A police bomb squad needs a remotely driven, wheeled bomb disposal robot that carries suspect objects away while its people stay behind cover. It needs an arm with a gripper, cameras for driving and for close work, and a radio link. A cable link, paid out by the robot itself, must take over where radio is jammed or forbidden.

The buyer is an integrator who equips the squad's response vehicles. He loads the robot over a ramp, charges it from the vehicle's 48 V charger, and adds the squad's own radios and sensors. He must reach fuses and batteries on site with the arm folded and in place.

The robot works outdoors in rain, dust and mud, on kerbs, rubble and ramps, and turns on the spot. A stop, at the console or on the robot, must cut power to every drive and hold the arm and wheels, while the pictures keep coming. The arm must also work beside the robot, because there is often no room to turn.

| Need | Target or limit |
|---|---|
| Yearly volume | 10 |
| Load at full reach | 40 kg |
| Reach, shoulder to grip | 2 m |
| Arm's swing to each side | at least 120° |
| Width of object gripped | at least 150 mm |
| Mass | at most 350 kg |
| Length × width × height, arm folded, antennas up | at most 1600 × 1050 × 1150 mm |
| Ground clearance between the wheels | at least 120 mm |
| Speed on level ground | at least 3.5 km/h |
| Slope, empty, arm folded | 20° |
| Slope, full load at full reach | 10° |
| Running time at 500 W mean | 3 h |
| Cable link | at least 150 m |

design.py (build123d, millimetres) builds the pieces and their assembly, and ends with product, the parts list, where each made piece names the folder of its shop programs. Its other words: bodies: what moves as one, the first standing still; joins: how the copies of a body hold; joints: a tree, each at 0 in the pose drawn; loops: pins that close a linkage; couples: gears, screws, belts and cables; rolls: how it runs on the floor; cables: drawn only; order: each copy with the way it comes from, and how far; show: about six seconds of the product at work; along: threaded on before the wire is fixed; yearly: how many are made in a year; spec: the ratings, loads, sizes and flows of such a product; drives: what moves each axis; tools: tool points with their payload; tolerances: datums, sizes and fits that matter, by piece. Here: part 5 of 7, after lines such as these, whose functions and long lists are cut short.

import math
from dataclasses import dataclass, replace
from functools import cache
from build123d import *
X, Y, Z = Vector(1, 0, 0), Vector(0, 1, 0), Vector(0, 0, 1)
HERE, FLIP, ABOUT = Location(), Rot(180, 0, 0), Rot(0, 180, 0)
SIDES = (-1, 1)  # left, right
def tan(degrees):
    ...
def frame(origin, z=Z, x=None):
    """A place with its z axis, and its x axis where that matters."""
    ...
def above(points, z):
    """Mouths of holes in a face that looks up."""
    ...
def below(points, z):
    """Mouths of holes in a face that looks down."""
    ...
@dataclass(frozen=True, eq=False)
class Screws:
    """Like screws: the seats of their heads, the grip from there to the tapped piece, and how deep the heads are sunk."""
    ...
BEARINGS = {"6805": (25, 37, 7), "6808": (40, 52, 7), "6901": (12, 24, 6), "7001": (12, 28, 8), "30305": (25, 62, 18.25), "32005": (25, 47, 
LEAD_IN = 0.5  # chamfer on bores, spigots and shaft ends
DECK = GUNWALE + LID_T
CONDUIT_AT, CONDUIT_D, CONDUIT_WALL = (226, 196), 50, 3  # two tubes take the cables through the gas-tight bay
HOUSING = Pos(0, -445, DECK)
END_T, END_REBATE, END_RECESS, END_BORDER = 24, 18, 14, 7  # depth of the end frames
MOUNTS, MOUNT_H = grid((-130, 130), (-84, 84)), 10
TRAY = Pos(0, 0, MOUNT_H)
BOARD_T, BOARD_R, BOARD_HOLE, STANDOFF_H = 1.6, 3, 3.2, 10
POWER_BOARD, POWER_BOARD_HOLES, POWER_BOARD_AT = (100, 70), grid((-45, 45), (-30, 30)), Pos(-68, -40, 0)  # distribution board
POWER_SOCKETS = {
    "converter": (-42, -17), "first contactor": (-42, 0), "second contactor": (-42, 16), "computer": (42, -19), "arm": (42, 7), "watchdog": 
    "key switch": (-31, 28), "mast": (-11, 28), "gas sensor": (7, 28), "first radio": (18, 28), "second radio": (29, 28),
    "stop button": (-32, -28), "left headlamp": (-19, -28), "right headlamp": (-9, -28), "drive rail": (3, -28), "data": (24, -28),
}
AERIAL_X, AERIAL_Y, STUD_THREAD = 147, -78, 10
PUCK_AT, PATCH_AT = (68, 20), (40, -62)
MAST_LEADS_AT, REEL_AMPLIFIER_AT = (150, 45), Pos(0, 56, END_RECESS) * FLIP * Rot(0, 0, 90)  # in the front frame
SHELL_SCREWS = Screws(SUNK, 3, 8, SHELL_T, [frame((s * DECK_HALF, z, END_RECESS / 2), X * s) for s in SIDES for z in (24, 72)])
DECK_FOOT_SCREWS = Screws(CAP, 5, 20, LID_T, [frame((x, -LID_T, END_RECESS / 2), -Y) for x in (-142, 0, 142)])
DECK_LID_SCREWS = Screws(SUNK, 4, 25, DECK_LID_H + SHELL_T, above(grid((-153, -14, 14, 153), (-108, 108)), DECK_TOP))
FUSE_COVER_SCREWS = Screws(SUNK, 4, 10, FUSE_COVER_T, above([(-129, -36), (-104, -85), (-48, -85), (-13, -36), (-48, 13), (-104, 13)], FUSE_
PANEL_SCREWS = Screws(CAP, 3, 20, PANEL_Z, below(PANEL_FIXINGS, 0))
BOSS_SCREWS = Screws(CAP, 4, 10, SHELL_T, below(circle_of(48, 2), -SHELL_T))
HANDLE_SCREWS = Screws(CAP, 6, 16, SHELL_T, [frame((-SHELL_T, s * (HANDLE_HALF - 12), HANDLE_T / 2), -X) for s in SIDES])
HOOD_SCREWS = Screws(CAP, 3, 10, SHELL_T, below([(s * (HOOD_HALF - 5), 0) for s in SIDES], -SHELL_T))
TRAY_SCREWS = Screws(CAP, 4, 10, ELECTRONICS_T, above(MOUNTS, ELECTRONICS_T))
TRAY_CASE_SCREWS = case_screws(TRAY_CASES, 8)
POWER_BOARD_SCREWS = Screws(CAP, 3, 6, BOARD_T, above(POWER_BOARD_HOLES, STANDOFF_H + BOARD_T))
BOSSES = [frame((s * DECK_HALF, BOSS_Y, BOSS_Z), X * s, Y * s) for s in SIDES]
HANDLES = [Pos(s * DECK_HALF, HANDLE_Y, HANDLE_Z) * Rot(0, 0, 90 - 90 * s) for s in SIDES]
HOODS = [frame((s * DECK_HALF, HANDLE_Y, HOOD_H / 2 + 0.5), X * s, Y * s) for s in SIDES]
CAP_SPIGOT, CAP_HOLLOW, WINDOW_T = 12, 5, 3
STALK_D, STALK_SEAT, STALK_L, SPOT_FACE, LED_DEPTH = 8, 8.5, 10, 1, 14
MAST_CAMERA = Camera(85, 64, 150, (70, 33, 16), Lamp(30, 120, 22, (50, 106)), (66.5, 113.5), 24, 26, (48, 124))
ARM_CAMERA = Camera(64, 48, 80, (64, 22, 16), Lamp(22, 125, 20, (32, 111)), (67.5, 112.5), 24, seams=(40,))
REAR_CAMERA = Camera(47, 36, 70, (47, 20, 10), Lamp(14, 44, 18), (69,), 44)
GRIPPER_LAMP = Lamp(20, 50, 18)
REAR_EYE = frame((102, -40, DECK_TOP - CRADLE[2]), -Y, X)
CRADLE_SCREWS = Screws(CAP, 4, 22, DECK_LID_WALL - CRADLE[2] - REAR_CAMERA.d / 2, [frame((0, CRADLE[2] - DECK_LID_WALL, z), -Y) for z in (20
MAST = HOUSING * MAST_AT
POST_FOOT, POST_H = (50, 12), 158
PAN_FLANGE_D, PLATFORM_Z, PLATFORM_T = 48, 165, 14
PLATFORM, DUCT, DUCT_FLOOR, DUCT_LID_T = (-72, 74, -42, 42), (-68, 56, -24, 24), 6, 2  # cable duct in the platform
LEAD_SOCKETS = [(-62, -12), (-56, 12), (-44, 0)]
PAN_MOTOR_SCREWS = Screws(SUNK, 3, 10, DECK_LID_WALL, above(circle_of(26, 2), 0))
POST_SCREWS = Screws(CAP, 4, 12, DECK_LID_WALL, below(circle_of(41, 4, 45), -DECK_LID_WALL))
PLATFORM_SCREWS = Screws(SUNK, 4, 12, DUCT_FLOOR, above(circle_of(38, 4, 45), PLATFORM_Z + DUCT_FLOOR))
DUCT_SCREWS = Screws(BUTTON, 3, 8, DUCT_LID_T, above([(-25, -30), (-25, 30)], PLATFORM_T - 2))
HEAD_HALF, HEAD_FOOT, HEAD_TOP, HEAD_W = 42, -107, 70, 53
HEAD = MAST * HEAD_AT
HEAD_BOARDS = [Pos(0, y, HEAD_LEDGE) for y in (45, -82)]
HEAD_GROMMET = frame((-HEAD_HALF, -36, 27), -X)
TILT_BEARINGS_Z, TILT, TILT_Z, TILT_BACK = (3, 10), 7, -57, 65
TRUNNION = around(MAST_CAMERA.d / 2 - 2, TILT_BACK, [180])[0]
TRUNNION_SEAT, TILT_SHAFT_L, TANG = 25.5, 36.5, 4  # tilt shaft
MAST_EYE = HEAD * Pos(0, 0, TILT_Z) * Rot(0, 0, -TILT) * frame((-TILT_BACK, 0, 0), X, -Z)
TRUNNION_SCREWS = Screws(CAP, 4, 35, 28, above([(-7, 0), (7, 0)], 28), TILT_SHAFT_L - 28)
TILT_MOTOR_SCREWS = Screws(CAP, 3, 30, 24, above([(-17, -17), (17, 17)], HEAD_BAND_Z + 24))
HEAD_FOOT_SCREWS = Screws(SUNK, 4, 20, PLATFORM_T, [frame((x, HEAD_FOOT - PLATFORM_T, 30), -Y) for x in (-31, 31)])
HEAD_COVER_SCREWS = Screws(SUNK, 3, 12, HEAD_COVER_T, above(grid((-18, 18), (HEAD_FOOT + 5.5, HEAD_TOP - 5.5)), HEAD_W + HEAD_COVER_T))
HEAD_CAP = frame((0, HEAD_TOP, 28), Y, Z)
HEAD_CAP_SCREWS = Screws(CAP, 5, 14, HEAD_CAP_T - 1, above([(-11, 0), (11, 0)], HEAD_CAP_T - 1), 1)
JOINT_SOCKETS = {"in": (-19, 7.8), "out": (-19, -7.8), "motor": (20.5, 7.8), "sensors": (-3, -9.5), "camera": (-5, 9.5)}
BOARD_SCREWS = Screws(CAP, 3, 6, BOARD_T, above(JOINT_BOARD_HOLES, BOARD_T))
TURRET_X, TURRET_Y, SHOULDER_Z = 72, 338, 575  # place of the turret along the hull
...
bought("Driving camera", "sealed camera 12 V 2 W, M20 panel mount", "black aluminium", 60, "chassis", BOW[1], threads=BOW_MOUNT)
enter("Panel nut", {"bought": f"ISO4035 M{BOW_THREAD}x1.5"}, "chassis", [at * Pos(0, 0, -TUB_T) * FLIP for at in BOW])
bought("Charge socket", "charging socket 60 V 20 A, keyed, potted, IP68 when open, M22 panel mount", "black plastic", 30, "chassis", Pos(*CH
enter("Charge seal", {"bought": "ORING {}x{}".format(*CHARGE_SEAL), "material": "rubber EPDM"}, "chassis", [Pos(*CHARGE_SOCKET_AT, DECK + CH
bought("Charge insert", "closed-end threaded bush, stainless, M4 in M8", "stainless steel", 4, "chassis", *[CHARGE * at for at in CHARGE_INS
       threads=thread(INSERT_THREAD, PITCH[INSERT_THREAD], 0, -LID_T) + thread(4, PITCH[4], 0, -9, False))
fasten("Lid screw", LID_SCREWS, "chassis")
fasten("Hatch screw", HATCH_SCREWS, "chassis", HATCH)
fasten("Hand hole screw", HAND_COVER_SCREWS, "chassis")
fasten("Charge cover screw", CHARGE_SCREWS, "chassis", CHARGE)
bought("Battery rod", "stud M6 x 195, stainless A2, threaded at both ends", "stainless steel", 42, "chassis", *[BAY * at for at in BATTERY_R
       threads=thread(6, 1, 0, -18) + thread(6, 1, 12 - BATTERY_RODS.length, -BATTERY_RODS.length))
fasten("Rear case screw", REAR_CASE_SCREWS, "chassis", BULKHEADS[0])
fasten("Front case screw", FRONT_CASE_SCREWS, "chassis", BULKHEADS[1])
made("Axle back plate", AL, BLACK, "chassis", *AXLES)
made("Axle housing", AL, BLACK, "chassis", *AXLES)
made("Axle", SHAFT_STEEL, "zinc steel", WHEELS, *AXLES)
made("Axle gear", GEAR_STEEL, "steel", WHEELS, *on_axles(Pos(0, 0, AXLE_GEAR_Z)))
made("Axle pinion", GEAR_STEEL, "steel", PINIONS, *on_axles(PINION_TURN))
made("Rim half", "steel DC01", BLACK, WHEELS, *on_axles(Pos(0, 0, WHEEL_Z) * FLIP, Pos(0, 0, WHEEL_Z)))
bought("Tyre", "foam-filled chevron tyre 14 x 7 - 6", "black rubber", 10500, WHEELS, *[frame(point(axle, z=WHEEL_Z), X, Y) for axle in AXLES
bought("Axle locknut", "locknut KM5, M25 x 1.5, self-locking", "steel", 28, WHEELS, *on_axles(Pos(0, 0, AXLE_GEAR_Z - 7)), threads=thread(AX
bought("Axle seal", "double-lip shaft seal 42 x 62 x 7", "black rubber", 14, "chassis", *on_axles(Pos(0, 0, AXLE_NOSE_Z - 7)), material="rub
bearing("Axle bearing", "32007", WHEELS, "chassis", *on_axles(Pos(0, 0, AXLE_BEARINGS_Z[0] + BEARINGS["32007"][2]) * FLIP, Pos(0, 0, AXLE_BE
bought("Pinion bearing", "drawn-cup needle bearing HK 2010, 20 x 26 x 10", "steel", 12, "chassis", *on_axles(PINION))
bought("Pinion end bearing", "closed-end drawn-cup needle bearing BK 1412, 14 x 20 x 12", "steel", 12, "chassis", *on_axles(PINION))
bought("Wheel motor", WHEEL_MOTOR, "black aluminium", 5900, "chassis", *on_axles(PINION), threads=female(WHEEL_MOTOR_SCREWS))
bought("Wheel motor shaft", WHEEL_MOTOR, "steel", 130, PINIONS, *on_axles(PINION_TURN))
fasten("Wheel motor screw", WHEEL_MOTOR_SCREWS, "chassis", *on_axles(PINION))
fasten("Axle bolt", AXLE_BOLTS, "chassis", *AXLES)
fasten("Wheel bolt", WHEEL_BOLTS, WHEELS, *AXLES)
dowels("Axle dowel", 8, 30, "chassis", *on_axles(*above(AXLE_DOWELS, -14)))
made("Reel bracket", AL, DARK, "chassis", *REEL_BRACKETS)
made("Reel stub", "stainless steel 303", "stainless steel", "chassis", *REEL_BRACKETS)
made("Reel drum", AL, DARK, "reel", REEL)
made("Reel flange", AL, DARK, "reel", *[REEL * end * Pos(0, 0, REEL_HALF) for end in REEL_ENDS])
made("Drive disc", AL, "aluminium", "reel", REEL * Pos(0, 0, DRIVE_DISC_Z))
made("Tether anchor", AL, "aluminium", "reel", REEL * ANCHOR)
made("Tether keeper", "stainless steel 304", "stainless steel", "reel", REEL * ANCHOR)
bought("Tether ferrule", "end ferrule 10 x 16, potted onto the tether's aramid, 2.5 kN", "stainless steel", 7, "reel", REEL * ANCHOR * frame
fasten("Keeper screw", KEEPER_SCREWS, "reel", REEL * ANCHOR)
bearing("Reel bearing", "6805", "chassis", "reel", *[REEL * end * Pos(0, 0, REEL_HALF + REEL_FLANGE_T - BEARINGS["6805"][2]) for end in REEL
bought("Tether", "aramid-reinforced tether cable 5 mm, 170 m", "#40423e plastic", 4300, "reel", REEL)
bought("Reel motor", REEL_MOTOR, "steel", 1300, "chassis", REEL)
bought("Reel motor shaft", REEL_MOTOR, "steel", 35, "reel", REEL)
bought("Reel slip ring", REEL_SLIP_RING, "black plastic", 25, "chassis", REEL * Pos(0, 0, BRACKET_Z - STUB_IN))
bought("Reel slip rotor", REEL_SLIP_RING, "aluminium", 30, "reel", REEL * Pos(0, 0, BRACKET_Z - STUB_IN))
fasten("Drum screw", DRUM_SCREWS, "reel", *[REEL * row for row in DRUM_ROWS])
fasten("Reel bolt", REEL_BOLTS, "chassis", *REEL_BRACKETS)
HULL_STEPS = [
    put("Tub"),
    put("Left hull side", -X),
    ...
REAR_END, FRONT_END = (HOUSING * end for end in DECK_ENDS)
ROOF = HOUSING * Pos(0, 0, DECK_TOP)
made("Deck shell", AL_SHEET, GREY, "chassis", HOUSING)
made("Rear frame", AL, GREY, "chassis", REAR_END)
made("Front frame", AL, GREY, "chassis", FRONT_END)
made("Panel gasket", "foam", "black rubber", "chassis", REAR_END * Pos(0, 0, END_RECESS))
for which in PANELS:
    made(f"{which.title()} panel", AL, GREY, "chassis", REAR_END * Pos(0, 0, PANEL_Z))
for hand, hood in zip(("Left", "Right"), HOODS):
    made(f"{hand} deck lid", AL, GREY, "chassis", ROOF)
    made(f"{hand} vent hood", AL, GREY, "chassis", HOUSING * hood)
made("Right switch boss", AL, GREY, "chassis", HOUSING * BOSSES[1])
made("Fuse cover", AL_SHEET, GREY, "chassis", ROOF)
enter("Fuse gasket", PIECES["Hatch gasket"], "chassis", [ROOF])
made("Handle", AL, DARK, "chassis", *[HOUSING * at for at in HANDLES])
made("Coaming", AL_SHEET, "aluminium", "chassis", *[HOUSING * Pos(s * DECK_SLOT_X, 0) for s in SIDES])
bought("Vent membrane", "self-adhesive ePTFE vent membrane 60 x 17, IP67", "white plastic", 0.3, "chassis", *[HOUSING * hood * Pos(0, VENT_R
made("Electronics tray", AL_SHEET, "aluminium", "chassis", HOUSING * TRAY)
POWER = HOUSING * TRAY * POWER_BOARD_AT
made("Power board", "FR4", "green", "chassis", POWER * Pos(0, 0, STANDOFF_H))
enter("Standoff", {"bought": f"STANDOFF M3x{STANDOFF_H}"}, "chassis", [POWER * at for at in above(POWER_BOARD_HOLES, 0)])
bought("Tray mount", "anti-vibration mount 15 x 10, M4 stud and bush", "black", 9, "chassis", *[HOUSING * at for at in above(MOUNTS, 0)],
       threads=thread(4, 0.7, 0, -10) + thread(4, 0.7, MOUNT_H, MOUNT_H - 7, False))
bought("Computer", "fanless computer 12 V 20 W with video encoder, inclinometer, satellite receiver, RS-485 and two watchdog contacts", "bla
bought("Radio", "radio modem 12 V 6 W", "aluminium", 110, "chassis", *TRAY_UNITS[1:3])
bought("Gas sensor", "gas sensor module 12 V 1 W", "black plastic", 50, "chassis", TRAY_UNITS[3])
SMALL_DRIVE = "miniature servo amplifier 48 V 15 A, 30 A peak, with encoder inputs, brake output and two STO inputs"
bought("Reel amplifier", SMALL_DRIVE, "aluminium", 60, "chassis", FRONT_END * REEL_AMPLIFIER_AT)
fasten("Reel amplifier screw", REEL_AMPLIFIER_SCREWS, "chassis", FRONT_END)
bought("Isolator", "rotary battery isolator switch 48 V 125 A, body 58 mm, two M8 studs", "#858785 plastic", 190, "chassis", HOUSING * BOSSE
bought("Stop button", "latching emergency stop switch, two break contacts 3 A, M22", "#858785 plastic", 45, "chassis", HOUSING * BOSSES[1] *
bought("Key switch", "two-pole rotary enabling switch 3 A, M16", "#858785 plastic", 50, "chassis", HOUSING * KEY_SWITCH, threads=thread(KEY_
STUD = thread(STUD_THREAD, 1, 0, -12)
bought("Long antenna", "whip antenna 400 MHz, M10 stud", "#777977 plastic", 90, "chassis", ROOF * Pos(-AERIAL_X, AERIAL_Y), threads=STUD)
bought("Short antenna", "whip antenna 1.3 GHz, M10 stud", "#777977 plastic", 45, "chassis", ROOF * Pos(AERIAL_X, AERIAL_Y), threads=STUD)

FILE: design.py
bought("Satellite antenna", "GNSS puck antenna, M10 stud", "#858785 plastic", 50, "chassis", ROOF * Pos(*PUCK_AT), threads=STUD)
bought("Patch antenna", "flat WLAN antenna, M10 stud", "#939593 plastic", 30, "chassis", ROOF * Pos(*PATCH_AT) * Rot(0, 0, 90), threads=STUD)
fasten("Shell screw", SHELL_SCREWS, "chassis", REAR_END, FRONT_END)
fasten("Deck foot screw", DECK_FOOT_SCREWS, "chassis", REAR_END, FRONT_END)
fasten("Deck lid screw", DECK_LID_SCREWS, "chassis", HOUSING)
fasten("Fuse cover screw", FUSE_COVER_SCREWS, "chassis", ROOF)
fasten("Panel screw", PANEL_SCREWS, "chassis", REAR_END)
fasten("Boss screw", BOSS_SCREWS, "chassis", *[HOUSING * at for at in BOSSES])
fasten("Handle screw", HANDLE_SCREWS, "chassis", *[HOUSING * at for at in HANDLES])
fasten("Hood screw", HOOD_SCREWS, "chassis", *[HOUSING * at for at in HOODS])
fasten("Tray screw", TRAY_SCREWS, "chassis", HOUSING * TRAY)
fasten("Tray case screw", TRAY_CASE_SCREWS, "chassis", HOUSING * TRAY)
fasten("Power board screw", POWER_BOARD_SCREWS, "chassis", POWER)
join("Standoff", "Electronics tray", "press")
join("Coaming", "Hull lid", "glue")
join("Vent membrane", "Deck shell", "glue")


# ---- Cameras and lamps
def lamp_on(stalk, lamp):
    return stalk * Pos(0, 0, STALK_L) * lamp_foot(lamp).inverse()


def fit_lamps(name, lamp, finish, watts, body, stalks):
    """Enters lamps on their stalks, and gives the steps that fit them."""
    steps = []
    for k, stalk in enumerate(stalks, 1):
        place = lamp_on(stalk, lamp)
        made("Lamp stalk", AL, BLACK, body, stalk)
        fasten(f"{name} lamp screw", lamp.screws, body, stalk)
        made(f"{name} lamp shell", AL, finish, body, place)
        bought(f"{name} LED", f"sealed LED insert {lamp.d - 4} mm with lens, 12 V {watts} W", "clear", round(lamp.d**2 / 80), body, place)
        join(f"{name} LED-{k}", f"{name} lamp shell-{k}", "glue")
        n = len(PLACES["Lamp stalk"])
        steps += [put(copy, way(stalk), 25) for copy in (f"Lamp stalk-{n}", f"{name} lamp shell-{k}")]
        steps.append(put(f"{name} lamp screw", way(stalk), lamp.screws.length + 5, (k - 1, k)))
        steps.append(put(f"{name} LED-{k}", way(place), 20))
    return steps


def fit_camera(name, camera, finish, module, grams, body, place):
    """Enters a camera, and gives the steps that build it."""
    made(f"{name} barrel", AL, finish, body, place)
    made(f"{name} camera cap", AL, BLACK, body, place)
    bought(f"{name} window", f"glass disc {camera.bore} x {WINDOW_T}", "clear", round(camera.bore**2 / 170), body, place, material="glass")
    bought(f"{name} camera module", module, "black plastic", grams, body, place)
    fasten(f"{name} cap screw", camera.cap_screws, body, place)
    fasten(f"{name} module screw", camera.set_screw, body, place)
    join(f"{name} window", f"{name} barrel", "glue")
    back = way(place, z=-1)
    return [
        put(f"{name} barrel"),
        *[put(f"{name} {piece}", back, camera.length + 10) for piece in ("window", "camera module", "camera cap")],
        *drive_in(f"{name} cap screw"),
        *drive_in(f"{name} module screw"),
        grommet(body, place * Pos(0, 0, -camera.cone[2]) * FLIP, f"{name} camera cap", "Camera grommet", kind="long membrane"),
    ]


def fit_board(body, place, travel=60):
    made("Joint board", "FR4", "green", body, place)
    fasten("Board screw", BOARD_SCREWS, body, place)
    n = len(PLACES["Joint board"])
    return [put(f"Joint board-{n}", way(place), travel), put(f"Board screw-{2 * n - 1}, Board screw-{2 * n}", way(place), travel)]


BACK_EYE = HOUSING * REAR_EYE
made("Camera cradle", AL, GREY, "chassis", BACK_EYE)
fasten("Cradle screw", CRADLE_SCREWS, "chassis", BACK_EYE)

# ---- Camera mast
TILT_SHAFT = MAST_EYE * TRUNNION
TABLE = MAST * Pos(0, 0, PLATFORM_Z)
made("Mast post", AL, BLACK, "chassis", MAST)
made("Pan shaft", AL_HARD, BLACK, "head", MAST)
made("Platform", AL, GREY, "head", TABLE)
made("Duct lid", AL_SHEET, GREY, "head", TABLE * Pos(0, 0, PLATFORM_T - 2 - DUCT_LID_T))
made("Tilt housing", AL, GREY, "head", HEAD)
made("Tilt cover", AL, GREY, "head", HEAD * Pos(0, 0, HEAD_W))
made("Head cap", AL, GREY, "head", HEAD * HEAD_CAP)
made("Tilt shaft", AL_HARD, BLACK, "camera", TILT_SHAFT)
bearing("Pan bearing", "6901", "head", "chassis", MAST, MAST * Pos(0, 0, POST_H - BEARINGS["6901"][2]))
bearing("Tilt bearing", "6805", "camera", "head", *[HEAD * Pos(0, 0, z) for z in TILT_BEARINGS_Z])
bought("Snap ring", "snap ring SW 12, of flat wire 1 x 1.3", "steel", 0.4, "head", MAST, material="spring steel")
PAN_MOTOR = "brushless planetary geared motor 36 V 15 W, 636:1, 5 N m, with Hall sensors and absolute SSI encoder on its output"
TILT_MOTOR = "self-locking brushless worm geared motor 36 V 15 W, 900:1, 3 N m, with Hall sensors and absolute SSI encoder on its output"
bought("Pan motor", PAN_MOTOR, "steel", 260, "chassis", MAST, threads=female(PAN_MOTOR_SCREWS))
bought("Pan motor shaft", PAN_MOTOR, "steel", 8, "head", MAST)
bought("Tilt motor", TILT_MOTOR, "steel", 220, "head", HEAD)
bought("Tilt motor shaft", TILT_MOTOR, "steel", 8, "camera", TILT_SHAFT * Pos(0, 0, TILT_SHAFT_L) * FLIP)
bought("Lead socket", "keyed M8 panel socket with plug, 4 A", "black plastic", 5, "head", *[TABLE * at for at in below(LEAD_SOCKETS, 0)], threads=thread(8, 1, 0, -6))
fasten("Pan motor screw", PAN_MOTOR_SCREWS, "chassis", MAST)
fasten("Post screw", POST_SCREWS, "chassis", MAST)
fasten("Platform screw", PLATFORM_SCREWS, "head", MAST)
fasten("Duct screw", DUCT_SCREWS, "head", TABLE)
fasten("Head foot screw", HEAD_FOOT_SCREWS, "head", HEAD)
fasten("Head cover screw", HEAD_COVER_SCREWS, "head", HEAD)
fasten("Head cap screw", HEAD_CAP_SCREWS, "head", HEAD * HEAD_CAP)
fasten("Tilt motor screw", TILT_MOTOR_SCREWS, "head", HEAD)
fasten("Trunnion screw", TRUNNION_SCREWS, "camera", TILT_SHAFT)
join("Pan bearing outer", "Mast post", "press")
join("Pan bearing inner-2", "Pan shaft", "press")  # the shaft slides in the lower bearing
join("Tilt bearing outer", "Tilt housing", "press")

join("Tilt bearing inner", "Tilt shaft", "press")

DECK_STEPS = [
    put("Tray mount, Coaming", Z, 30),
    group(
        "electronics",
        put("Electronics tray"),
        put("Standoff", -Z, 20),
        put("Power board", Z),
        *drive_in("Power board screw"),
        put("Computer, Radio, Gas sensor", Z),
        *drive_in("Tray case screw"),
    ),
    put("@electronics", Z),
    *drive_in("Tray screw"),
    group(
        "deck housing",
        put("Deck shell"),
        *drive_in("Vent membrane", travel=10),
        put("Isolator, Handle-1, Left vent hood, Key switch", -X),
        put("Right switch boss, Handle-2, Right vent hood", X),
        *drive_in("Boss screw"),
        *drive_in("Handle screw"),
        *drive_in("Hood screw"),
        put("Stop button", X),
        group("rear wall", put("Rear frame"), put("Panel gasket", -Y), put("Upper panel, Lower panel, Right panel", -Y), *drive_in("Panel screw")),
        put("@rear wall", -Y),
        group(
            "front wall",
            put("Front frame"),
            grommet("chassis", FRONT_END * Pos(*MAST_LEADS_AT, END_T), "Front frame"),
            put("Reel amplifier", -Y),
            *drive_in("Reel amplifier screw", travel=40),
        ),
        put("@front wall", Y),
        *drive_in("Shell screw"),
    ),
    put("@deck housing", Z, 100),
    *drive_in("Deck foot screw"),
]
MAST_STEPS = [
    group(
        "right roof",
        put("Right deck lid"),
        put("Camera cradle", Z),
        group(
            "rear camera",
            *fit_camera("Rear", REAR_CAMERA, LIGHT, "wide-angle camera module 36 mm, 12 V 2 W", 50, "chassis", BACK_EYE),
            *fit_lamps("Rear", REAR_CAMERA.lamp, LIGHT, 1, "chassis", [BACK_EYE * at for at in REAR_CAMERA.stalks]),
        ),
        put("@rear camera", Z),
        *drive_in("Cradle screw"),
        grommet("chassis", ROOF * Pos(REAR_EYE.position.X, 0), "Right deck lid"),
        put("Satellite antenna, Patch antenna", Z),
    ),
    put("@right roof", Z, 40),
    group(
        "mast",
        put("Left deck lid"),
        put("Fuse gasket", Z, 20),
        put("Fuse cover", Z, 20),
        *drive_in("Fuse cover screw"),
        put("Pan motor, Pan motor shaft", -Z),
        *drive_in("Pan motor screw"),
        group("post", put("Mast post"), put(rings("Pan bearing", 1), -Z), put(rings("Pan bearing", 2), Z), put("Pan shaft", Z, 180), put("Snap ring", in_place="opened")),
        put("@post", Z),
        *drive_in("Post screw"),
        put("Platform", Z),
        *drive_in("Platform screw"),
        put("Lead socket", -Z, 20),
        put("Duct lid", Z),
        *drive_in("Duct screw"),
        group(
            "head",
            put("Tilt housing"),
            put(rings("Tilt bearing", 1), X),
            put(rings("Tilt bearing", 2), X),
            put("Tilt shaft", X, 80),
            group(
                "mast camera",
                *fit_camera("Mast", MAST_CAMERA, LIGHT, "30x zoom camera module 64 mm, 12 V 5 W", 380, "camera", MAST_EYE),
                *fit_lamps("Mast", MAST_CAMERA.lamp, DARK, 5, "camera", [MAST_EYE * at for at in MAST_CAMERA.stalks]),
            ),
            put("@mast camera", -X),
            *drive_in("Trunnion screw", travel=80),
            put("Tilt motor, Tilt motor shaft", X),
            *drive_in("Tilt motor screw"),
            *[step for board in HEAD_BOARDS for step in fit_board("head", HEAD * board)],
            grommet("head", HEAD * HEAD_GROMMET, "Tilt housing"),
            put("Tilt cover", X),
            *drive_in("Head cover screw"),
            put("Head cap", Z),
            *drive_in("Head cap screw"),
        ),
        put("@head", Z),
        *drive_in("Head foot screw"),
    ),
    put("@mast", Z, 80),
    *drive_in("Deck lid screw"),
    put("Long antenna, Short antenna", Z, 20),
]

# ---- Turret
SLEW_TURN = SLEW_AT * Rot(0, 0, meshing(SLEW_GEAR, 0, SLEW_PINION, 180))
RING = TURRET * Pos(0, 0, RING_Z)
SLEWING_RING = "sealed crossed-roller slewing bearing 120 x 215 x 25"
SLEW_MOTOR = "brushless worm geared motor 48 V 150 W, 3000 rpm, 360:1, with brake and absolute encoder"
made("Turret base", AL, DARK, "turret", TURRET)
made("Slew gear", SHAFT_STEEL, "steel", "turret", TURRET * Pos(0, 0, SLEW_Z))
made("Slew pinion", SHAFT_STEEL, "steel", "slew pinion", TURRET * SLEW_TURN * Pos(0, 0, SLEW_Z))
made("Slew bracket", AL, "aluminium", "chassis", TURRET * SLEW_AT)
bought("Slewing ring outer", SLEWING_RING, "steel", 2500, "chassis", RING, threads=female(RING_SCREWS, Pos(0, 0, -RING_Z)))
bought("Slewing ring inner", SLEWING_RING, "steel", 2000, "turret", RING)
bought("Turret seal", "shaft seal 160 x 172 x 7", "black rubber", 20, "chassis", TURRET * Pos(0, 0, -8), material="rubber NBR")
bought("Slew motor", SLEW_MOTOR, "aluminium", 2900, "chassis", TURRET * SLEW_AT, threads=female(SLEW_MOTOR_SCREWS))
bought("Slew motor shaft", SLEW_MOTOR, "steel", 110, "slew pinion", TURRET * SLEW_TURN)
fasten("Ring screw", RING_SCREWS, "chassis", TURRET)
fasten("Hub bolt", HUB_BOLTS, "turret", TURRET)
fasten("Slew bracket screw", SLEW_BRACKET_SCREWS, "chassis", TURRET)
fasten("Slew motor screw", SLEW_MOTOR_SCREWS, "chassis", TURRET * SLEW_AT)
dowels("Slew dowel", 8, 24, "chassis", *[TURRET * at for at in above(SLEW_DOWELS, -24.5)])
join("Slew dowel", "Hull lid", "press")
join("Turret seal", "Hull lid", "press")
join("Slew pinion", "Slew motor shaft", "press")

# ---- Shoulder
LINK_TURN = 180 - LINK_RISE
IDLER_TURN = meshing(CHEEK_GEAR, LINK_TURN, IDLER, -90)
CROSS_TURN = meshing(IDLER, IDLER_TURN, CHEEK_GEAR, -90)
SHAFTS = [PEDESTAL * Pos(0, CROSS_Y) * Rot(0, 0, CROSS_TURN), PEDESTAL * Rot(0, 0, LINK_TURN)]
SHAFT_BODIES, HALVES = ["cross shaft", "lower link"], [FLIP, HERE]
IDLERS = [PEDESTAL * Pos(0, IDLER_Y) * Rot(0, 0, IDLER_TURN) * half for half in HALVES]
BIG_WORM = PEDESTAL * BIG_WORM_AT * Rot(0, 0, -SHOULDER_WORM.teeth * CROSS_TURN)


def on_shafts(z):
    return [shaft * half * Pos(0, 0, z) for shaft in SHAFTS for half in HALVES]


def in_both_cheeks(screws):
    return Screws(screws.kind, screws.m, screws.length, screws.grip, [Pos(p.position.X, p.position.Y) * half * Pos(0, 0, p.position.Z) for half in HALVES for p in screws.at])


made("Worm case", AL, "#4a4a3c paint", "turret", PEDESTAL)
for hand in ("Left", "Right"):
    made(f"{hand} cheek", AL_HARD, "#6a6c6a paint", "turret", PEDESTAL)
    made(f"{hand} cheek cover", AL_HARD, DARK, "turret", PEDESTAL)
made("Shoulder shaft", SHAFT_STEEL, "steel", SHAFT_BODIES, *SHAFTS)
made("Cheek gear", GEAR_STEEL, "steel", SHAFT_BODIES, *on_shafts(CHEEK_GEAR_Z))
made("Idler pin", GEAR_STEEL, "steel", "turret", *IDLERS)
made("Idler", GEAR_STEEL, "steel", ["left idler", "right idler"], *[at * Pos(0, 0, CHEEK_GEAR_Z) for at in IDLERS])
bought("Shoulder wheel", "throated worm wheel, centres 100, module 5, 30 teeth, aluminium bronze, bore broached to order", "bronze", 4900, "cross shaft", SHAFTS[0])
bought("Shoulder worm", "case-hardened and ground worm shaft, centres 100, module 5, one start, ends finished to order", "steel", 1450, "shoulder worm", BIG_WORM)
bought("Cheek bush", "steel-backed PTFE plain bush ISO 3547, 30 x 34 x 10", "steel", 15, "turret", *on_shafts(0))
bought("Cover bush", "steel-backed PTFE plain bush ISO 3547, 25 x 28 x 10", "steel", 9, "turret", *on_shafts(0))
bearing("Lower worm bearing", "30305", "shoulder worm", "turret", BIG_WORM * Pos(0, 0, BIG_WORM_BEARINGS_Z[0]))
bearing("Upper worm bearing", "32005", "shoulder worm", "turret", BIG_WORM * Pos(0, 0, BIG_WORM_BEARINGS_Z[1] + BEARINGS["32005"][2]) * FLIP)
bought("Worm shim", "shim washer DIN 988, 50 x 62 x 0.5", "steel", 4, "turret", TURRET * Pos(0, 0, BASE_TOP))
bought("Needle bearing", "needle bearing RNA 6906, 35 x 47 x 30", "steel", 131, ["left idler", "right idler"], *PLACES["Idler"])
bought("Face seal", "PTFE thrust washer 34 x 52 x 2", "black plastic", 5, "turret", *on_shafts(0))  # seals by its greased gap
SHOULDER_MOTOR = "brushless planetary geared motor 48 V 750 W, 3000 rpm, 80:1, hollow output, with encoder and brake"
bought("Shoulder motor", SHOULDER_MOTOR, "black aluminium", 5600, "turret", TURRET, threads=female(BIG_MOTOR_SCREWS))
bought("Shoulder motor hub", SHOULDER_MOTOR, "steel", 180, "shoulder worm", BIG_WORM * Pos(0, 0, DECK + BIG_MOTOR_Z - SHOULDER_Z - CROSS_Y))
SHOULDER_ENCODER = "absolute magnetic encoder 5 V, 14 bit, on axis"
bought("Shoulder encoder", SHOULDER_ENCODER, "black plastic", 0.4, "turret", PEDESTAL)
bought("Shoulder magnet", SHOULDER_ENCODER, "steel", 0.5, "lower link", PEDESTAL)
made("Magnet holder", AL, "aluminium", "lower link", PEDESTAL * FLIP * Pos(0, 0, SHAFT_HALF - MAGNET_HOLDER[1]))
dowels("Cheek dowel", 10, 100, "turret", *[PEDESTAL * at for at in above(CHEEK_DOWELS, -50)])
fasten("Cheek bolt", in_both_cheeks(CHEEK_BOLTS), "turret", PEDESTAL)
fasten("Cheek cover screw", in_both_cheeks(CHEEK_COVER_SCREWS), "turret", PEDESTAL)
fasten("Cheek boss screw", in_both_cheeks(CHEEK_BOSS_SCREWS), "turret", PEDESTAL)
dowels("Cover dowel", 8, 16, "turret", *[PEDESTAL * Pos(*COVER_DOWEL) * half * Pos(0, 0, CHEEK_Z + CHEEK_COVER_T - 16) for half in HALVES])
dowels("Base dowel", 8, 16, "turret", *[TURRET * at for at in above(BASE_DOWELS, BASE_TOP - 8)])
fasten("Pedestal bolt", PEDESTAL_BOLTS, "turret", TURRET)
fasten("Shoulder motor screw", BIG_MOTOR_SCREWS, "turret", TURRET)
for k, cheek in enumerate(("Left cheek", "Right cheek"), 1):
    for copy in (f"Cheek bush-{k}", f"Cheek bush-{k + 2}", f"Idler pin-{k}", f"Cover dowel-{k}"):
        join(copy, cheek, "press")
    for copy in (f"Cover bush-{k}", f"Cover bush-{k + 2}"):
        join(copy, f"{cheek} cover", "press")
join("Cheek gear", "Shoulder shaft", "press")
join("Shoulder wheel", "Shoulder shaft-1", "press")
join("Lower link-1", "Shoulder shaft-2", "press")
join("Base dowel", "Turret base", "press")
join("Needle bearing", "Idler", "press")
join("Cheek dowel", "Worm case", "press")
join("Shoulder magnet", "Magnet holder", "glue")
join("Magnet holder", "Shoulder shaft-2", "glue")
join("Shoulder encoder", "Left cheek cover", "glue")
join("Lower worm bearing inner", "Shoulder worm", "press")  # the worm slides into the upper cone
for end in ("Lower", "Upper"):
    join(f"{end} worm bearing outer", "Worm case", "press")


# ---- Elbow and wrist pitch share their worm sets
def fit_planets(name, stage, ring, turn):
    """Enters the planets of a carrier that stands at `turn` in its ring gear; gives the turn of their sun, and the steps that put them in."""
    angles, steps = [turn + 90 * k for k in range(4)], []
    spins = [angle * (1 - stage.ring.teeth / stage.planet.teeth) for angle in angles]
    places = [ring * Rot(0, 0, turn) * Pos(*pin, stage.z) * Rot(0, 0, spin - turn) for pin, spin in zip(stage.pins, spins)]
    bodies = [f"{name.lower()} planet {k}" for k in range(1, 5)]
    made(f"{name} planet", GEAR_STEEL, "steel", bodies, *places)
    bush(f"{name} planet bush", stage.bush, bodies, *[place * Pos(0, 0, (stage.planet.width - stage.bush[2]) / 2) for place in places])
    join(f"{name} planet bush", f"{name} planet", "press")
    for k, body in enumerate(bodies, 1):
        steps += [group(body, put(f"{name} planet-{k}"), put(f"{name} planet bush-{k}", way(ring), 30)), put(f"@{body}", way(ring))]
    return meshing(stage.planet, spins[0], stage.sun, turn + 180), steps


def fit_reducer(name, unit, number, link, output, core, ring):
    """Enters a core, its crossed-roller ring and the ring gear; gives the steps that fill the housing with the last two."""
    bore, d, low, high = unit.bearing
    what = f"sealed crossed-roller bearing {number}, {bore} x {d} x {high - low:g}"
    made(f"{name} reducer core", SHAFT_STEEL, "steel", link, core)
    made(f"{name} reducer case", SHAFT_STEEL, "steel", output, ring)
    bought(f"{name} bearing inner", what, "steel", 0.6 * bore, link, core)
    bought(f"{name} bearing outer", what, "steel", 0.7 * d, output, core)
    made(f"{name} presser plate", "wear steel 450 HB", "steel", link, core)
    fasten(f"{name} presser screw", unit.presser_screws, link, core)
    fasten(f"{name} ring screw", unit.ring_screws, output, ring)
    hard_pins(f"{name} ring dowel", *unit.dowel, output, *[ring * at for at in above(unit.dowels, low - 1.5)])
    fasten(f"{name} core screw", unit.core_screws, link, core)
    return [
        put(rings(f"{name} bearing"), way(ring)),
        put(f"{name} presser plate", way(ring)),
        *drive_in(f"{name} presser screw", travel=60),
        put(f"{name} reducer case", way(ring)),
    ]


def fit_worm_drive(name, motor, grams, screws, link, wheel, turn):
    """Enters a gearmotor and its worm set; gives the step for the near bearing, and those for the worm and the motor."""
    joint, bore = name.lower(), wheel * WORM_AT
    worm = bore * Rot(0, 0, -SMALL_WORM.teeth * (turn + 90))
    bought("Worm wheel", "throated worm wheel, centres 35, module 1.5, 32 teeth, CuSn12Ni, bore broached to order", "bronze", 215, f"{joint} wheel", wheel * Rot(0, 0, turn))
    bought("Worm", "case-hardened and ground worm shaft, centres 35, module 1.5, one start, ends finished to order", "steel", 120, f"{joint} worm", worm)
    bearing("Near worm bearing", "7001", f"{joint} worm", link, bore * FLIP * Pos(0, 0, WORM_BEARING_Z[0]))
    bearing("Far worm bearing", "7001", f"{joint} worm", link, bore * Pos(0, 0, WORM_BEARING_Z[0]))
    made("Worm plug", "stainless steel 303", "stainless steel", link, bore)
    bought(f"{name} motor", motor, "black aluminium", grams, link, bore, threads=female(screws))
    bought(f"{name} motor shaft", motor, "steel", 10, f"{joint} worm", worm)
    fasten(f"{name} nose screw", screws, link, bore)
    n = len(PLACES["Worm"])
    join(f"Worm wheel-{n}", f"{name} reducer input", "press")
    join(f"Far worm bearing inner-{n}", f"Worm-{n}", "press")  # the worm slides into the near bearing
    return put(rings("Near worm bearing", n), way(bore), 70), [
        group(f"{joint} worm shaft", put(f"Worm-{n}"), put(rings("Far worm bearing", n), way(bore), 20)),
        put(f"@{joint} worm shaft", way(bore), 90, lead=SMALL_WORM.lead, at=point(bore)),
        put(f"Worm plug-{n}", way(bore), 20),
        put(f"{name} motor, {name} motor shaft", way(bore, z=-1), 40),
        *drive_in(f"{name} nose screw"),
    ]


ELBOW = LINK * ELBOW_ON_LINK
ELBOW_CORE, ELBOW_TURN = ELBOW * FLIP, LINK_TURN - FOREARM_RISE
ELBOW_RING_STEPS = fit_reducer("Elbow", ELBOW_REDUCER, "RA 8008", "lower link", "forearm", ELBOW_CORE, FOREARM)
SPIDER_TURN, ELBOW_PLANET_STEPS = fit_planets("Elbow", ELBOW_LAST, FOREARM, ELBOW_TURN)
ELBOW_INPUT_TURN, FIRST_PLANET_STEPS = fit_planets("First", ELBOW_FIRST, FOREARM, SPIDER_TURN)
SPIDER = FOREARM * Rot(0, 0, SPIDER_TURN)
made("Elbow sun", GEAR_STEEL, "steel", "spider", SPIDER * Pos(0, 0, ELBOW_LAST.z))
made("Elbow spider", SHAFT_STEEL, "steel", "spider", SPIDER * Pos(0, 0, SPIDER_Z))
made("Elbow reducer input", GEAR_STEEL, "steel", "elbow wheel", FOREARM * Rot(0, 0, ELBOW_INPUT_TURN))
made("Elbow planet pin", GEAR_STEEL, "steel", "lower link", *[ELBOW_CORE * at for at in above(ELBOW_LAST.pins, ELBOW_LAST.top - ELBOW_LAST.pin_l)])
made("First planet pin", GEAR_STEEL, "steel", "spider", *[SPIDER * at for at in above(ELBOW_FIRST.pins, ELBOW_FIRST.top - ELBOW_FIRST.pin_l)])
bush("Input bush", INPUT_BUSH, "lower link", ELBOW_CORE * Pos(0, 0, -LINK_PAD), ELBOW_CORE * Pos(0, 0, ELBOW_LAST.z - GEAR_GAP - INPUT_BUSH[2]))
dowels("Elbow dowel", 6, 16, "lower link", *[ELBOW_CORE * at for at in above(CORE_DOWELS, -LINK_PAD)])

ELBOW_BEARING_STEP, ELBOW_WORM_STEPS = fit_worm_drive("Elbow", "brushless planetary geared motor 48 V 400 W, 14000 rpm, 14:1, with encoder and brake", 950, ELBOW_NOSE_SCREW,
                                                      "lower link", ELBOW * Pos(0, 0, ELBOW_WHEEL_Z), ELBOW_TURN - ELBOW_INPUT_TURN)
join("Input bush", "Elbow reducer core", "press")
join("Elbow planet pin", "Elbow reducer core", "press")
join("First planet pin", "Elbow spider", "press")
join("Elbow dowel", "Lower link-1", "press")

WRIST_RING_STEPS = fit_reducer("Wrist", WRIST_REDUCER, "RA 5008", "forearm", "wrist", WRIST * FLIP, HAND * FLIP)
WRIST_INPUT_TURN, WRIST_PLANET_STEPS = fit_planets("Wrist", WRIST_STAGE, HAND * FLIP, -FOREARM_RISE)
made("Wrist reducer input", GEAR_STEEL, "steel", "wrist wheel", HAND * FLIP * Rot(0, 0, WRIST_INPUT_TURN))
made("Wrist planet pin", GEAR_STEEL, "steel", "forearm", *[WRIST * FLIP * at for at in above(WRIST_STAGE.pins, WRIST_STAGE.top - WRIST_STAGE.pin_l)])
bush("Input bush", INPUT_BUSH, "forearm", WRIST * Pos(0, 0, WRIST_FLOOR - INPUT_BUSH[2]))
bush("End bush", END_BUSH, "forearm", WRIST * Pos(0, 0, END_BUSH_Z))
WRIST_BEARING_STEP, WRIST_WORM_STEPS = fit_worm_drive("Wrist", "brushless planetary geared motor 36 V 100 W, 13000 rpm, 103:1, with multi-turn encoder, brake and built-in RS-485 amplifier 5 A", 600, WRIST_NOSE_SCREW,
                                                      "forearm", WRIST * Pos(0, 0, WRIST_WHEEL_Z), -FOREARM_RISE - WRIST_INPUT_TURN)
join("Wrist planet pin", "Wrist reducer core", "press")
join("Input bush-3", "Wrist housing-1", "press")
join("End bush", "Wrist cover-1", "press")

# ---- Lower link
made("Lower link", AL_HARD, BLACK, "lower link", LINK)
made("Link cover", AL, BLACK, "lower link", LINK)
made("Elbow cap", AL, BLACK, "lower link", ELBOW * Pos(0, 0, LINK_W))
grommet("lower link", PLACES["Elbow cap"][0] * CAP_WAY, "Elbow cap", "Cap grommet", CAP_WAY_D, "cable")
made("Worm carrier", AL, "aluminium", "lower link", ELBOW)
bought("Elbow amplifier", SMALL_DRIVE, "aluminium", 60, "lower link", LINK * ELBOW_AMPLIFIER_AT)
fasten("Link cover screw", LINK_COVER_SCREWS, "lower link", LINK)
fasten("Carrier screw", CARRIER_SCREWS, "lower link", ELBOW)
fasten("Read head screw", READ_HEAD_SCREWS, "lower link", ELBOW)
dowels("Carrier dowel", 6, 55, "lower link", *[ELBOW * at for at in above(CARRIER_DOWELS, 0)])
join("Carrier dowel", "Lower link", "press")
hard_pins("Link cover dowel", *LINK_DOWEL, "lower link", *[LINK * at for at in above(LINK_DOWELS, LINK_BODY - LINK_DOWEL_SEAT)])
join("Link cover dowel", "Lower link", "press")
fasten("Elbow amplifier screw", ELBOW_AMPLIFIER_SCREWS, "lower link", LINK)
fasten("Elbow cap screw", ELBOW_CAP_SCREWS, "lower link", ELBOW)

# ---- Forearm
ARM_EYE = FOREARM * RAIL * ARM_EYE_ON_RAIL
ELBOW_ENCODER = "absolute magnetic ring encoder 5 V, 18 bit"
made("Elbow housing", AL, BLACK, "forearm", FOREARM)
made("Elbow lid", AL_SHEET, BLACK, "forearm", FOREARM * Pos(0, 0, ELBOW_Z[1]))
made("Forearm tube", AL, "aluminium", "forearm", FOREARM * TUBE)
made("Camera rail", AL_SHEET, BLACK, "forearm", FOREARM * RAIL)
made("Wrist housing", AL_HARD, BLACK, "forearm", WRIST)
made("Wrist cover", AL, BLACK, "forearm", WRIST * Pos(0, 0, WRIST_W))
made("Gear cover", AL, "aluminium", "forearm", FOREARM)
made("Wire tube", "stainless steel 304", "stainless steel", "forearm", FOREARM)
bought("Elbow code ring", ELBOW_ENCODER, "steel", 4, "forearm", ELBOW)
bought("Elbow encoder", ELBOW_ENCODER, "green plastic", 8, "lower link", ELBOW)
ELBOW_SLIP_RING = "capsule slip ring, 18 ways 2 A, gold contacts for video, with an elastic coupling sleeve for 8 mm"
bought("Elbow slip ring", ELBOW_SLIP_RING, "black plastic", 12, "lower link", *PLACES["Elbow cap"])
bought("Elbow slip rotor", ELBOW_SLIP_RING, "black plastic", 4, "forearm", *PLACES["Elbow cap"])
fasten("Elbow lid screw", ELBOW_LID_SCREWS, "forearm", FOREARM)
fasten("Socket screw", SOCKET_SCREWS, "forearm", FOREARM)
fasten("Rail screw", RAIL_SCREWS, "forearm", FOREARM * RAIL)
fasten("Barrel screw", BARREL_SCREWS, "forearm", FOREARM * RAIL)
fasten("Spigot screw", SPIGOT_SCREWS, "forearm", WRIST * Pos(0, 0, WRIST_WHEEL_Z) * WORM_AT)
fasten("Wrist cover screw", WRIST_COVER_SCREWS, "forearm", WRIST)
join("Elbow code ring", "Wire tube", "glue")
join("Elbow ring dowel", "Elbow housing", "press")
join("Wire tube", "Gear cover", "glue")
join("Elbow slip ring", "Elbow cap", "glue")
join("Elbow slip rotor", "Wire tube", "press")

# ---- Wrist
ROLL, SENSOR_BOX = HAND * ROLL_AT, HAND * BOX
ROLL_REDUCER = "hollow cycloidal reducer 63:1, 18 N m, 36 N m peak, with output bearing"
ROLL_MOTOR = "frameless brushless motor 36 V 25 W, 0.26 N m, 0.6 N m peak, in a sleeve, with Hall sensors"
ROLL_BRAKE, ROLL_SLIP_RING = "spring brake 0.4 N m, 36 V 3 W", "pancake slip ring with wire tube, 12 ways 3 A"
made("Wrist body", AL, DARK, "wrist", HAND)
made("Wrist lid", "stainless steel 304", DARK, "wrist", HAND)
made("Roll nose", AL, DARK, "wrist", ROLL)
made("Sensor box", AL, "#5a5c5a paint", "wrist", SENSOR_BOX)
made("Sensor box lid", AL, "#5a5c5a paint", "wrist", SENSOR_BOX)
made("Roll shaft", "stainless steel 303", "stainless steel", "roll rotor", ROLL)
bought("Roll reducer case", ROLL_REDUCER, "steel", 240, "wrist", ROLL, threads=female(ROLL_CASE_SCREWS, ROLL_AT.inverse()))
bought("Roll reducer output", ROLL_REDUCER, "steel", 90, "gripper", ROLL, threads=female(FLANGE_SCREWS))
bought("Roll reducer input", ROLL_REDUCER, "steel", 25, "roll rotor", ROLL)
bought("Roll stator", ROLL_MOTOR, "copper", 85, "wrist", ROLL)
bought("Roll rotor", ROLL_MOTOR, "steel", 40, "roll rotor", ROLL)
bought("Roll brake", ROLL_BRAKE, "steel", 95, "wrist", ROLL)
bought("Roll brake hub", ROLL_BRAKE, "steel", 18, "roll rotor", ROLL)
bought("Roll slip ring", ROLL_SLIP_RING, "black plastic", 22, "wrist", ROLL)
bought("Roll slip rotor", ROLL_SLIP_RING, "brass", 12, "gripper", ROLL)
bought("Gripper camera", "sealed miniature camera 12 V 1 W, M10", "black aluminium", 8, "wrist", SENSOR_BOX * BOX_EYE, threads=thread(STUD_THREAD, 1, 0, -7))
grommet("wrist", SENSOR_BOX * BOX_INLET, "Sensor box", "Inlet grommet", INLET_D, "cable")
grommet("wrist", SENSOR_BOX * Pos(*BOX_WAY, BOX_BOARDS[0].position.Z) * FLIP, "Sensor box", "Box grommet", BOX_WAY_D, "cable")
fasten("Roll case screw", ROLL_CASE_SCREWS, "wrist", HAND)
fasten("Roll set screw", ROLL_SET_SCREWS, "wrist", ROLL)
fasten("Roll nose screw", ROLL_NOSE_SCREWS, "wrist", ROLL)
fasten("Wrist lid screw", WRIST_LID_SCREWS, "wrist", HAND)
bought("Home switch", "Hall switch M5, 3 to 24 V", "steel", 2, "wrist", ROLL * HOME_SWITCH, threads=thread(5, 0.8, 0, -6))
fasten("Box foot screw", BOX_FOOT_SCREWS, "wrist", SENSOR_BOX)
fasten("Box screw", BOX_SCREWS, "wrist", SENSOR_BOX)
for part in ("Roll reducer input", "Roll rotor", "Roll brake hub"):
    join(part, "Roll shaft", "glue")  # with retaining compound, so that no press loads the reducer's bearings
join("Roll slip rotor", "Roll reducer output", "press")
join("Wrist ring dowel", "Wrist body", "press")

# ---- Gripper
FINGERS, LAYERS = [GRIPPER * ABOUT, GRIPPER], [-FINGER_Z - FINGER_T, FINGER_Z]
CRANKS, FOLLOWERS, JAWS, BLOCKS = ([f"{hand} {part}" for hand in ("left", "right")] for part in ("crank", "follower", "jaw", "block"))
CRANK, FOLLOWER, TIP = Pos(*CRANK_PIVOT), Pos(*FOLLOWER_PIVOT), Pos(0, FINGER_L)


def on_fingers(*places):
    return [finger * place for finger in FINGERS for place in places]


GRIP_MOTOR = "brushless lead screw geared motor 36 V 60 W, 13000 rpm, 159:1, 8 N m, screw Tr 10 x 2 with bronze nut, with Hall sensors"
made("Gripper neck", AL, DARK, "gripper", GRIPPER * SPINDLE * Pos(0, 0, -NECK_L))
grommet("gripper", PLACES["Gripper neck"][0] * NECK_WAY, "Gripper neck", "Neck grommet", NECK_WAY_D, "cable")

made("Palm", AL_HARD, BLACK, "gripper", GRIPPER * SPINDLE)
made("Palm plate", AL_HARD, "#6a6c6a paint", "gripper", *FINGERS)
made("Crosshead", SHAFT_STEEL, "zinc steel", "crosshead", GRIPPER * CROSSHEAD)
made("Slide block", "phosphor bronze", "bronze", BLOCKS, *on_fingers(CRANK * Pos(*CRANK_PIN)))
made("Finger crank", STAINLESS, "stainless steel", CRANKS, *on_fingers(*[CRANK * Pos(0, 0, z) for z in LAYERS]))
made("Finger link", STAINLESS, "stainless steel", FOLLOWERS, *on_fingers(*[FOLLOWER * Pos(0, 0, z) for z in LAYERS]))
made("Jaw", AL_HARD, BLACK, JAWS, *FINGERS)
made("Jaw pad", "rubber NBR", "black rubber", JAWS, *on_fingers(frame((JAW_FACE, 0, 0), X, Y)))
BUSH_Z = PALM_H + BUSH[1] / 2 + LEAD_IN
bought("Finger bush", "bronze plain bush 6 x 8 x 8", "bronze", 1.5, "gripper", *on_fingers(*above([(s * x, y) for s in SIDES for x, y in (CRANK_PIVOT, FOLLOWER_PIVOT)], BUSH_Z)))
enter("Finger bush", PIECES["Finger bush"], JAWS, on_fingers(CRANK * TIP, FOLLOWER * TIP))
hard_pins("Pivot pin", PIN_D, 40, CRANKS + FOLLOWERS, *on_fingers(CRANK * Pos(0, 0, -20)), *on_fingers(FOLLOWER * Pos(0, 0, -20)))
hard_pins("Jaw pin", PIN_D, 20, CRANKS + FOLLOWERS, *on_fingers(CRANK * TIP * Pos(0, 0, -10)), *on_fingers(FOLLOWER * TIP * Pos(0, 0, -10)))
hard_pins("Crank pin", PIN_D, 20, CRANKS, *on_fingers(CRANK * Pos(*CRANK_PIN, -10)))
bought("Grip motor", GRIP_MOTOR, "steel", 370, "gripper", GRIPPER * SPINDLE, threads=female(GRIP_MOTOR_SCREWS))
bought("Lead screw", GRIP_MOTOR, "steel", 62, "lead screw", GRIPPER * SPINDLE)
bought("Lead nut", GRIP_MOTOR, "bronze", 21, "crosshead", GRIPPER * CROSSHEAD * frame((0, 0, 0), Y), threads=thread(NUT_D, 1, -8, 10))
bought("Thrust bearing", "needle thrust bearing 10 x 22 x 4, with its washers", "steel", 7, "gripper", GRIPPER * SPINDLE)
bought("Home magnet", "disc magnet 3 x 1", "steel", 0.05, "gripper", PLACES["Gripper neck"][0] * HOME_MAGNET)
bearing("Neck bearing", "6808", "gripper", "wrist", ROLL * Pos(0, 0, NECK_BEARING_Z))
join("Neck bearing inner", "Gripper neck", "press")
join("Home magnet", "Gripper neck", "glue")
fasten("Flange screw", FLANGE_SCREWS, "gripper", ROLL)
fasten("Neck screw", NECK_SCREWS, "gripper", GRIPPER * SPINDLE)
fasten("Grip motor screw", GRIP_MOTOR_SCREWS, "gripper", GRIPPER * SPINDLE)
fasten("Plate screw", PLATE_SCREWS, "gripper", *FINGERS)
for k, bush in enumerate(copies("Finger bush")):
    join(bush, f"Palm plate-{k // 4 + 1}" if k < 8 else f"Jaw-{k // 2 - 3}", "press")
for k, plate in enumerate(copies("Finger crank", "Finger link")):
    join(f"Pivot pin-{k // 2 + 1}", plate, "press")
    join(f"Jaw pin-{k // 2 + 1}", plate, "press")
join("Crank pin", "Finger crank", "press")
join("Jaw pad", "Jaw", "glue")

CHEEKS = [(1, "Left", -1), (2, "Right", 1)]
TURRET_STEPS = [
    put("Slewing ring outer, Slewing ring inner", -Z),
    *drive_in("Ring screw"),
    put("Turret seal", Z),
    group(
        "pedestal",
        put("Worm case"),
        put(rings("Upper worm bearing"), -Z, 140),
        group("cross shaft", put("Shoulder wheel"), put("Shoulder shaft-1", X, 120)),
        put("@cross shaft", X, 130),
        group("shoulder worm shaft", put("Shoulder worm"), put(rings("Lower worm bearing"), -Z)),
        put("@shoulder worm shaft", -Z, 140, lead=SHOULDER_WORM.lead, at=point(BIG_WORM)),
        put("Cheek dowel", X, 90),
        *[group(f"{hand.lower()} side", put(f"{hand} cheek"), put(f"Cheek bush-{k}, Cheek bush-{k + 2}, Idler pin-{k}, Cover dowel-{k}", X * side), put(f"Face seal-{k}, Face seal-{k + 2}", X * -side, 20))
          for k, hand, side in CHEEKS],
        put("@right side", X, 80),
        group(
            "link",
            put("Lower link"),
            put("Elbow dowel", X, 20),
            group("elbow core", put("Elbow reducer core"), put("Input bush-1", -X, 20), put("Input bush-2, Elbow planet pin", X, 30)),
            put("@elbow core", X),
            *drive_in("Elbow core screw", travel=60),
            group("elbow drum", put("Elbow housing"), put("Elbow ring dowel", X)),
            put("@elbow drum", X, 80),
            *ELBOW_RING_STEPS,
            *ELBOW_PLANET_STEPS,
            put("Elbow sun", X),
            group("spider", put("Elbow spider"), put("First planet pin", X, 20)),
            put("@spider", X),
            *FIRST_PLANET_STEPS,
            put("Elbow reducer input", X, 110),
            group("gear cover", put("Gear cover"), put("Wire tube", -X, 20)),
            put("@gear cover", X, 110),
            *drive_in("Elbow ring screw"),
            put("Worm wheel-1", -X),
            group("elbow drive", put("Worm carrier"), ELBOW_BEARING_STEP, *ELBOW_WORM_STEPS),
            put("@elbow drive", path=[way(ELBOW, 0, -MESHING_SLIDE, 0), way(ELBOW, z=60)]),
            put("Carrier dowel", -X),
            *drive_in("Carrier screw"),
            put("Elbow code ring, Elbow encoder", -X, 30),
            *drive_in("Read head screw"),
            put("Elbow amplifier", -X),
            *drive_in("Elbow amplifier screw", travel=60),
            put("Link cover dowel", -X, 30),
            group("link lid", put("Link cover"), put("Elbow cap", -X), *drive_in("Elbow cap screw"), put("Elbow slip ring, Elbow slip rotor", X), *drive_in("Cap grommet", travel=30)),
            put("@link lid", -X),
            *drive_in("Link cover screw"),
            put("Shoulder shaft-2", X, 120),
        ),
        put("@link", -X, 120),
        put("@left side", -X, 80),
        *drive_in("Cheek bolt"),
        *drive_in("Cheek gear", travel=40),
        *[step for k, side in enumerate(SIDES, 1) for step in (group(f"idler {k}", put(f"Idler-{k}"), put(f"Needle bearing-{k}", X)), put(f"@idler {k}", X * side))],
        put("Magnet holder", -X, 20),
        put("Shoulder magnet", -X, 20),
        grommet("turret", PEDESTAL * CHEEK_GROMMET, "Left cheek"),
        group("left cover", put("Left cheek cover"), put("Shoulder encoder", X, 20), put("Cover bush-1, Cover bush-3", X, 20)),
        group("right cover", put("Right cheek cover"), put("Cover bush-2, Cover bush-4", -X, 20)),
        put("@left cover", -X),
        put("@right cover", X),
        *drive_in("Cheek cover screw"),
        *drive_in("Cheek boss screw"),
        group("turret foot", put("Turret base"), put("Shoulder motor, Shoulder motor hub", -Z), *drive_in("Shoulder motor screw"), put("Base dowel, Worm shim", Z)),
        put("@turret foot", -Z),
        *drive_in("Pedestal bolt", travel=60),
    ),
    put("@pedestal", Z, 220),
    put("Slew gear", -Z, 180),
    *drive_in("Hub bolt"),
    group("slew drive", put("Slew bracket"), put("Slew motor, Slew motor shaft", -Z), *drive_in("Slew motor screw"), put("Slew pinion", Z)),
    put("Slew dowel", -Z, 30),
    put("@slew drive", -Z, 100),
    *drive_in("Slew bracket screw"),
]
ALONG_FOREARM = way(FOREARM, 1, 0, 0)
ARM_STEPS = [
    *fit_board("forearm", FOREARM * ELBOW_BOARD),
    group(
        "hand",
        put("Wrist housing"),
        put("Input bush-3", -X, 20),
        group("wrist core", put("Wrist reducer core"), put("Wrist planet pin", -X, 30)),
        put("@wrist core", -X),
        *drive_in("Wrist core screw", travel=60),
        put("Wrist reducer input", -X, 80),
        WRIST_BEARING_STEP,
        put("Worm wheel-2", X),
        *WRIST_WORM_STEPS,
        group("wrist cover", put("Wrist cover"), put("End bush", -X, 20)),
        put("@wrist cover", X),
        *drive_in("Wrist cover screw"),
        put("Forearm tube", way(FOREARM, -1, 0, 0), 170),
        *drive_in("Spigot screw"),
        grommet("forearm", FOREARM * TUBE * TUBE_GROMMET, "Forearm tube"),
        group(
            "roll unit",
            put("Wrist body"),
            put("Wrist ring dowel", -X),
            put("Roll slip ring, Roll slip rotor", Y, 90),
            group(
                "roll drive",
                put("Roll reducer case, Roll reducer output, Roll reducer input"),
                put("Roll shaft", -Y),
                put("Roll stator, Roll rotor", -Y),
                put("Roll brake, Roll brake hub", -Y),
            ),
            put("@roll drive", Y, 90),
            *drive_in("Roll case screw"),
            *drive_in("Roll set screw"),
            put("Roll nose", Y),
            *drive_in("Roll nose screw", travel=70),
            *drive_in("Home switch", travel=20),
            put("Sensor box", -Z),
            *drive_in("Box foot screw"),
            put("Box grommet", -Z, 30),
            put("Inlet grommet", -Y, 15),
            *fit_board("wrist", SENSOR_BOX * BOX_BOARDS[0]),
            group("box lid", put("Sensor box lid"), put("Gripper camera", Y), *fit_board("wrist", SENSOR_BOX * BOX_BOARDS[1])),
            put("@box lid", -Z),
            *drive_in("Box screw"),
        ),
        put("@roll unit", -X, 80),
        *WRIST_RING_STEPS,
        *drive_in("Wrist ring screw"),
        *WRIST_PLANET_STEPS,
        put("Wrist lid", -X),
        *drive_in("Wrist lid screw"),
    ),
    put("@hand", ALONG_FOREARM, 80),
    *drive_in("Socket screw"),
    put("Elbow lid", X),
    *drive_in("Elbow lid screw"),
    group(
        "aiming camera",
        *fit_camera("Arm", ARM_CAMERA, "aluminium", "10x zoom camera module 48 mm, 12 V 3 W", 130, "forearm", ARM_EYE),
        put("Camera rail", way(FOREARM * RAIL, z=-1), 20),
        *drive_in("Barrel screw"),
    ),
    put("@aiming camera", way(FOREARM * RAIL)),
    *drive_in("Rail screw"),
    *fit_lamps("Arm", ARM_CAMERA.lamp, "aluminium", 3, "forearm", [ARM_EYE * at for at in ARM_CAMERA.stalks]),
    group("neck", put("Gripper neck"), *drive_in("Home magnet", travel=10), put(rings("Neck bearing"), -Y)),
    put("@neck", Y),
    *drive_in("Flange screw", travel=130),
    put("Neck grommet", Z, 20),
    group(
        "fingers",
        put("Palm"),
        put("Thrust bearing", -Y, 20),
        put("Grip motor, Lead screw", -Y, 100),
        *drive_in("Grip motor screw"),
    ),
    put("@fingers", Y),
    *drive_in("Neck screw"),
    group("crosshead", put("Crosshead"), put("Lead nut", -Y)),
    put("@crosshead", Y),
    *[group(f"palm plate {k + 1}", put(f"Palm plate-{k + 1}"), put("Finger bush", way(FINGERS[k], z=-1), 20, (k, 3))) for k in range(2)],
    put("@palm plate 1", -Z, 30),
    put("Finger crank-2, Finger crank-3, Finger link-2, Finger link-3", Y, 150),
    put("Slide block", Z, 30),
    *[group(f"jaw {k + 1}", put(f"Jaw-{k + 1}"), put("Finger bush", way(FINGERS[k]), 20, (4 + k, 6)), put(f"Jaw pad-{k + 1}", X * -SIDES[k], 10)) for k in range(2)],
    put("@jaw 1", Z),
    put("@jaw 2", Z),
    put("Pivot pin, Jaw pin, Crank pin", Z),
    put("Finger crank-1, Finger crank-4, Finger link-1, Finger link-4", Z),
    put("@palm plate 2", Z),
    *drive_in("Plate screw"),
    *fit_lamps("Gripper", GRIPPER_LAMP, BLACK, 2, "gripper", [GRIPPER * at for at in GRIPPER_STALKS]),
]

# ---- Cables
BEND = 3.3  # least radius, in diameters


def cable(d, *legs, finish="black rubber", bend=BEND):
    """A cable along a polyline with round corners. A leg is a body, a frame and points in it; a fourth number is a corner's radius."""
    stops = [(body, (place * Pos(*p[:3])).position, (*p, bend * d)[3]) for body, place, *points in legs for p in points]
    ways = [(b[1] - a[1]).normalized() for a, b in zip(stops, stops[1:])]
    through = [(*stops[0][:2], ways[0])]
    for (body, corner, radius), before, after in zip(stops[1:], ways, ways[1:]):
        back = radius * tan(before.get_angle(after) / 2)
        through += [(body, corner - before * back, before), (body, corner + after * back, after)][: 1 + (back > 0.1)]
    through.append((*stops[-1][:2], ways[-1]))
    return {"d": d, "finish": finish, "through": [[body, [round(v, 2) for v in at], [round(v, 4) for v in along]] for body, at, along in through]}


def fixed(place, *points):
    return "chassis", place, *points


def jumper(d, place, a, b, height, body="chassis", **more):
    """An arch between two terminals that look the same way."""
    return cable(d, (body, place, a, (*a[:2], height), (*b[:2], height), b), **more)


def socket(wall, x):
    """The way into the socket on top of a unit on a bulkhead."""
    return fixed(wall, (x, 318, 21), (x, 292, 21))


def conduit(side, u, v, out=45):
    """Forward through a conduit of the battery bay."""
    x, z = side * CONDUIT_AT[0] + u, CONDUIT_AT[1] + v
    return fixed(REAR_WALL, (x, z, out)), fixed(FRONT_WALL, (-x, z, out))


def outlet(name, height):
    """From a socket of the power board up to a height in the deck housing."""
    x, y, _ = point(POWER_BOARD_AT, *POWER_SOCKETS[name])
    return (x, y, MOUNT_H + STANDOFF_H + BOARD_T), (x, y, height)


def plug(body, board, name, height):
    """From a height over a joint board down into one of its sockets."""
    return body, board, (*JOINT_SOCKETS[name], height), (*JOINT_SOCKETS[name], BOARD_T)


def unplug(body, board, name, height):
    """The same way, out of the socket."""
    return body, board, *plug(body, board, name, height)[:1:-1]
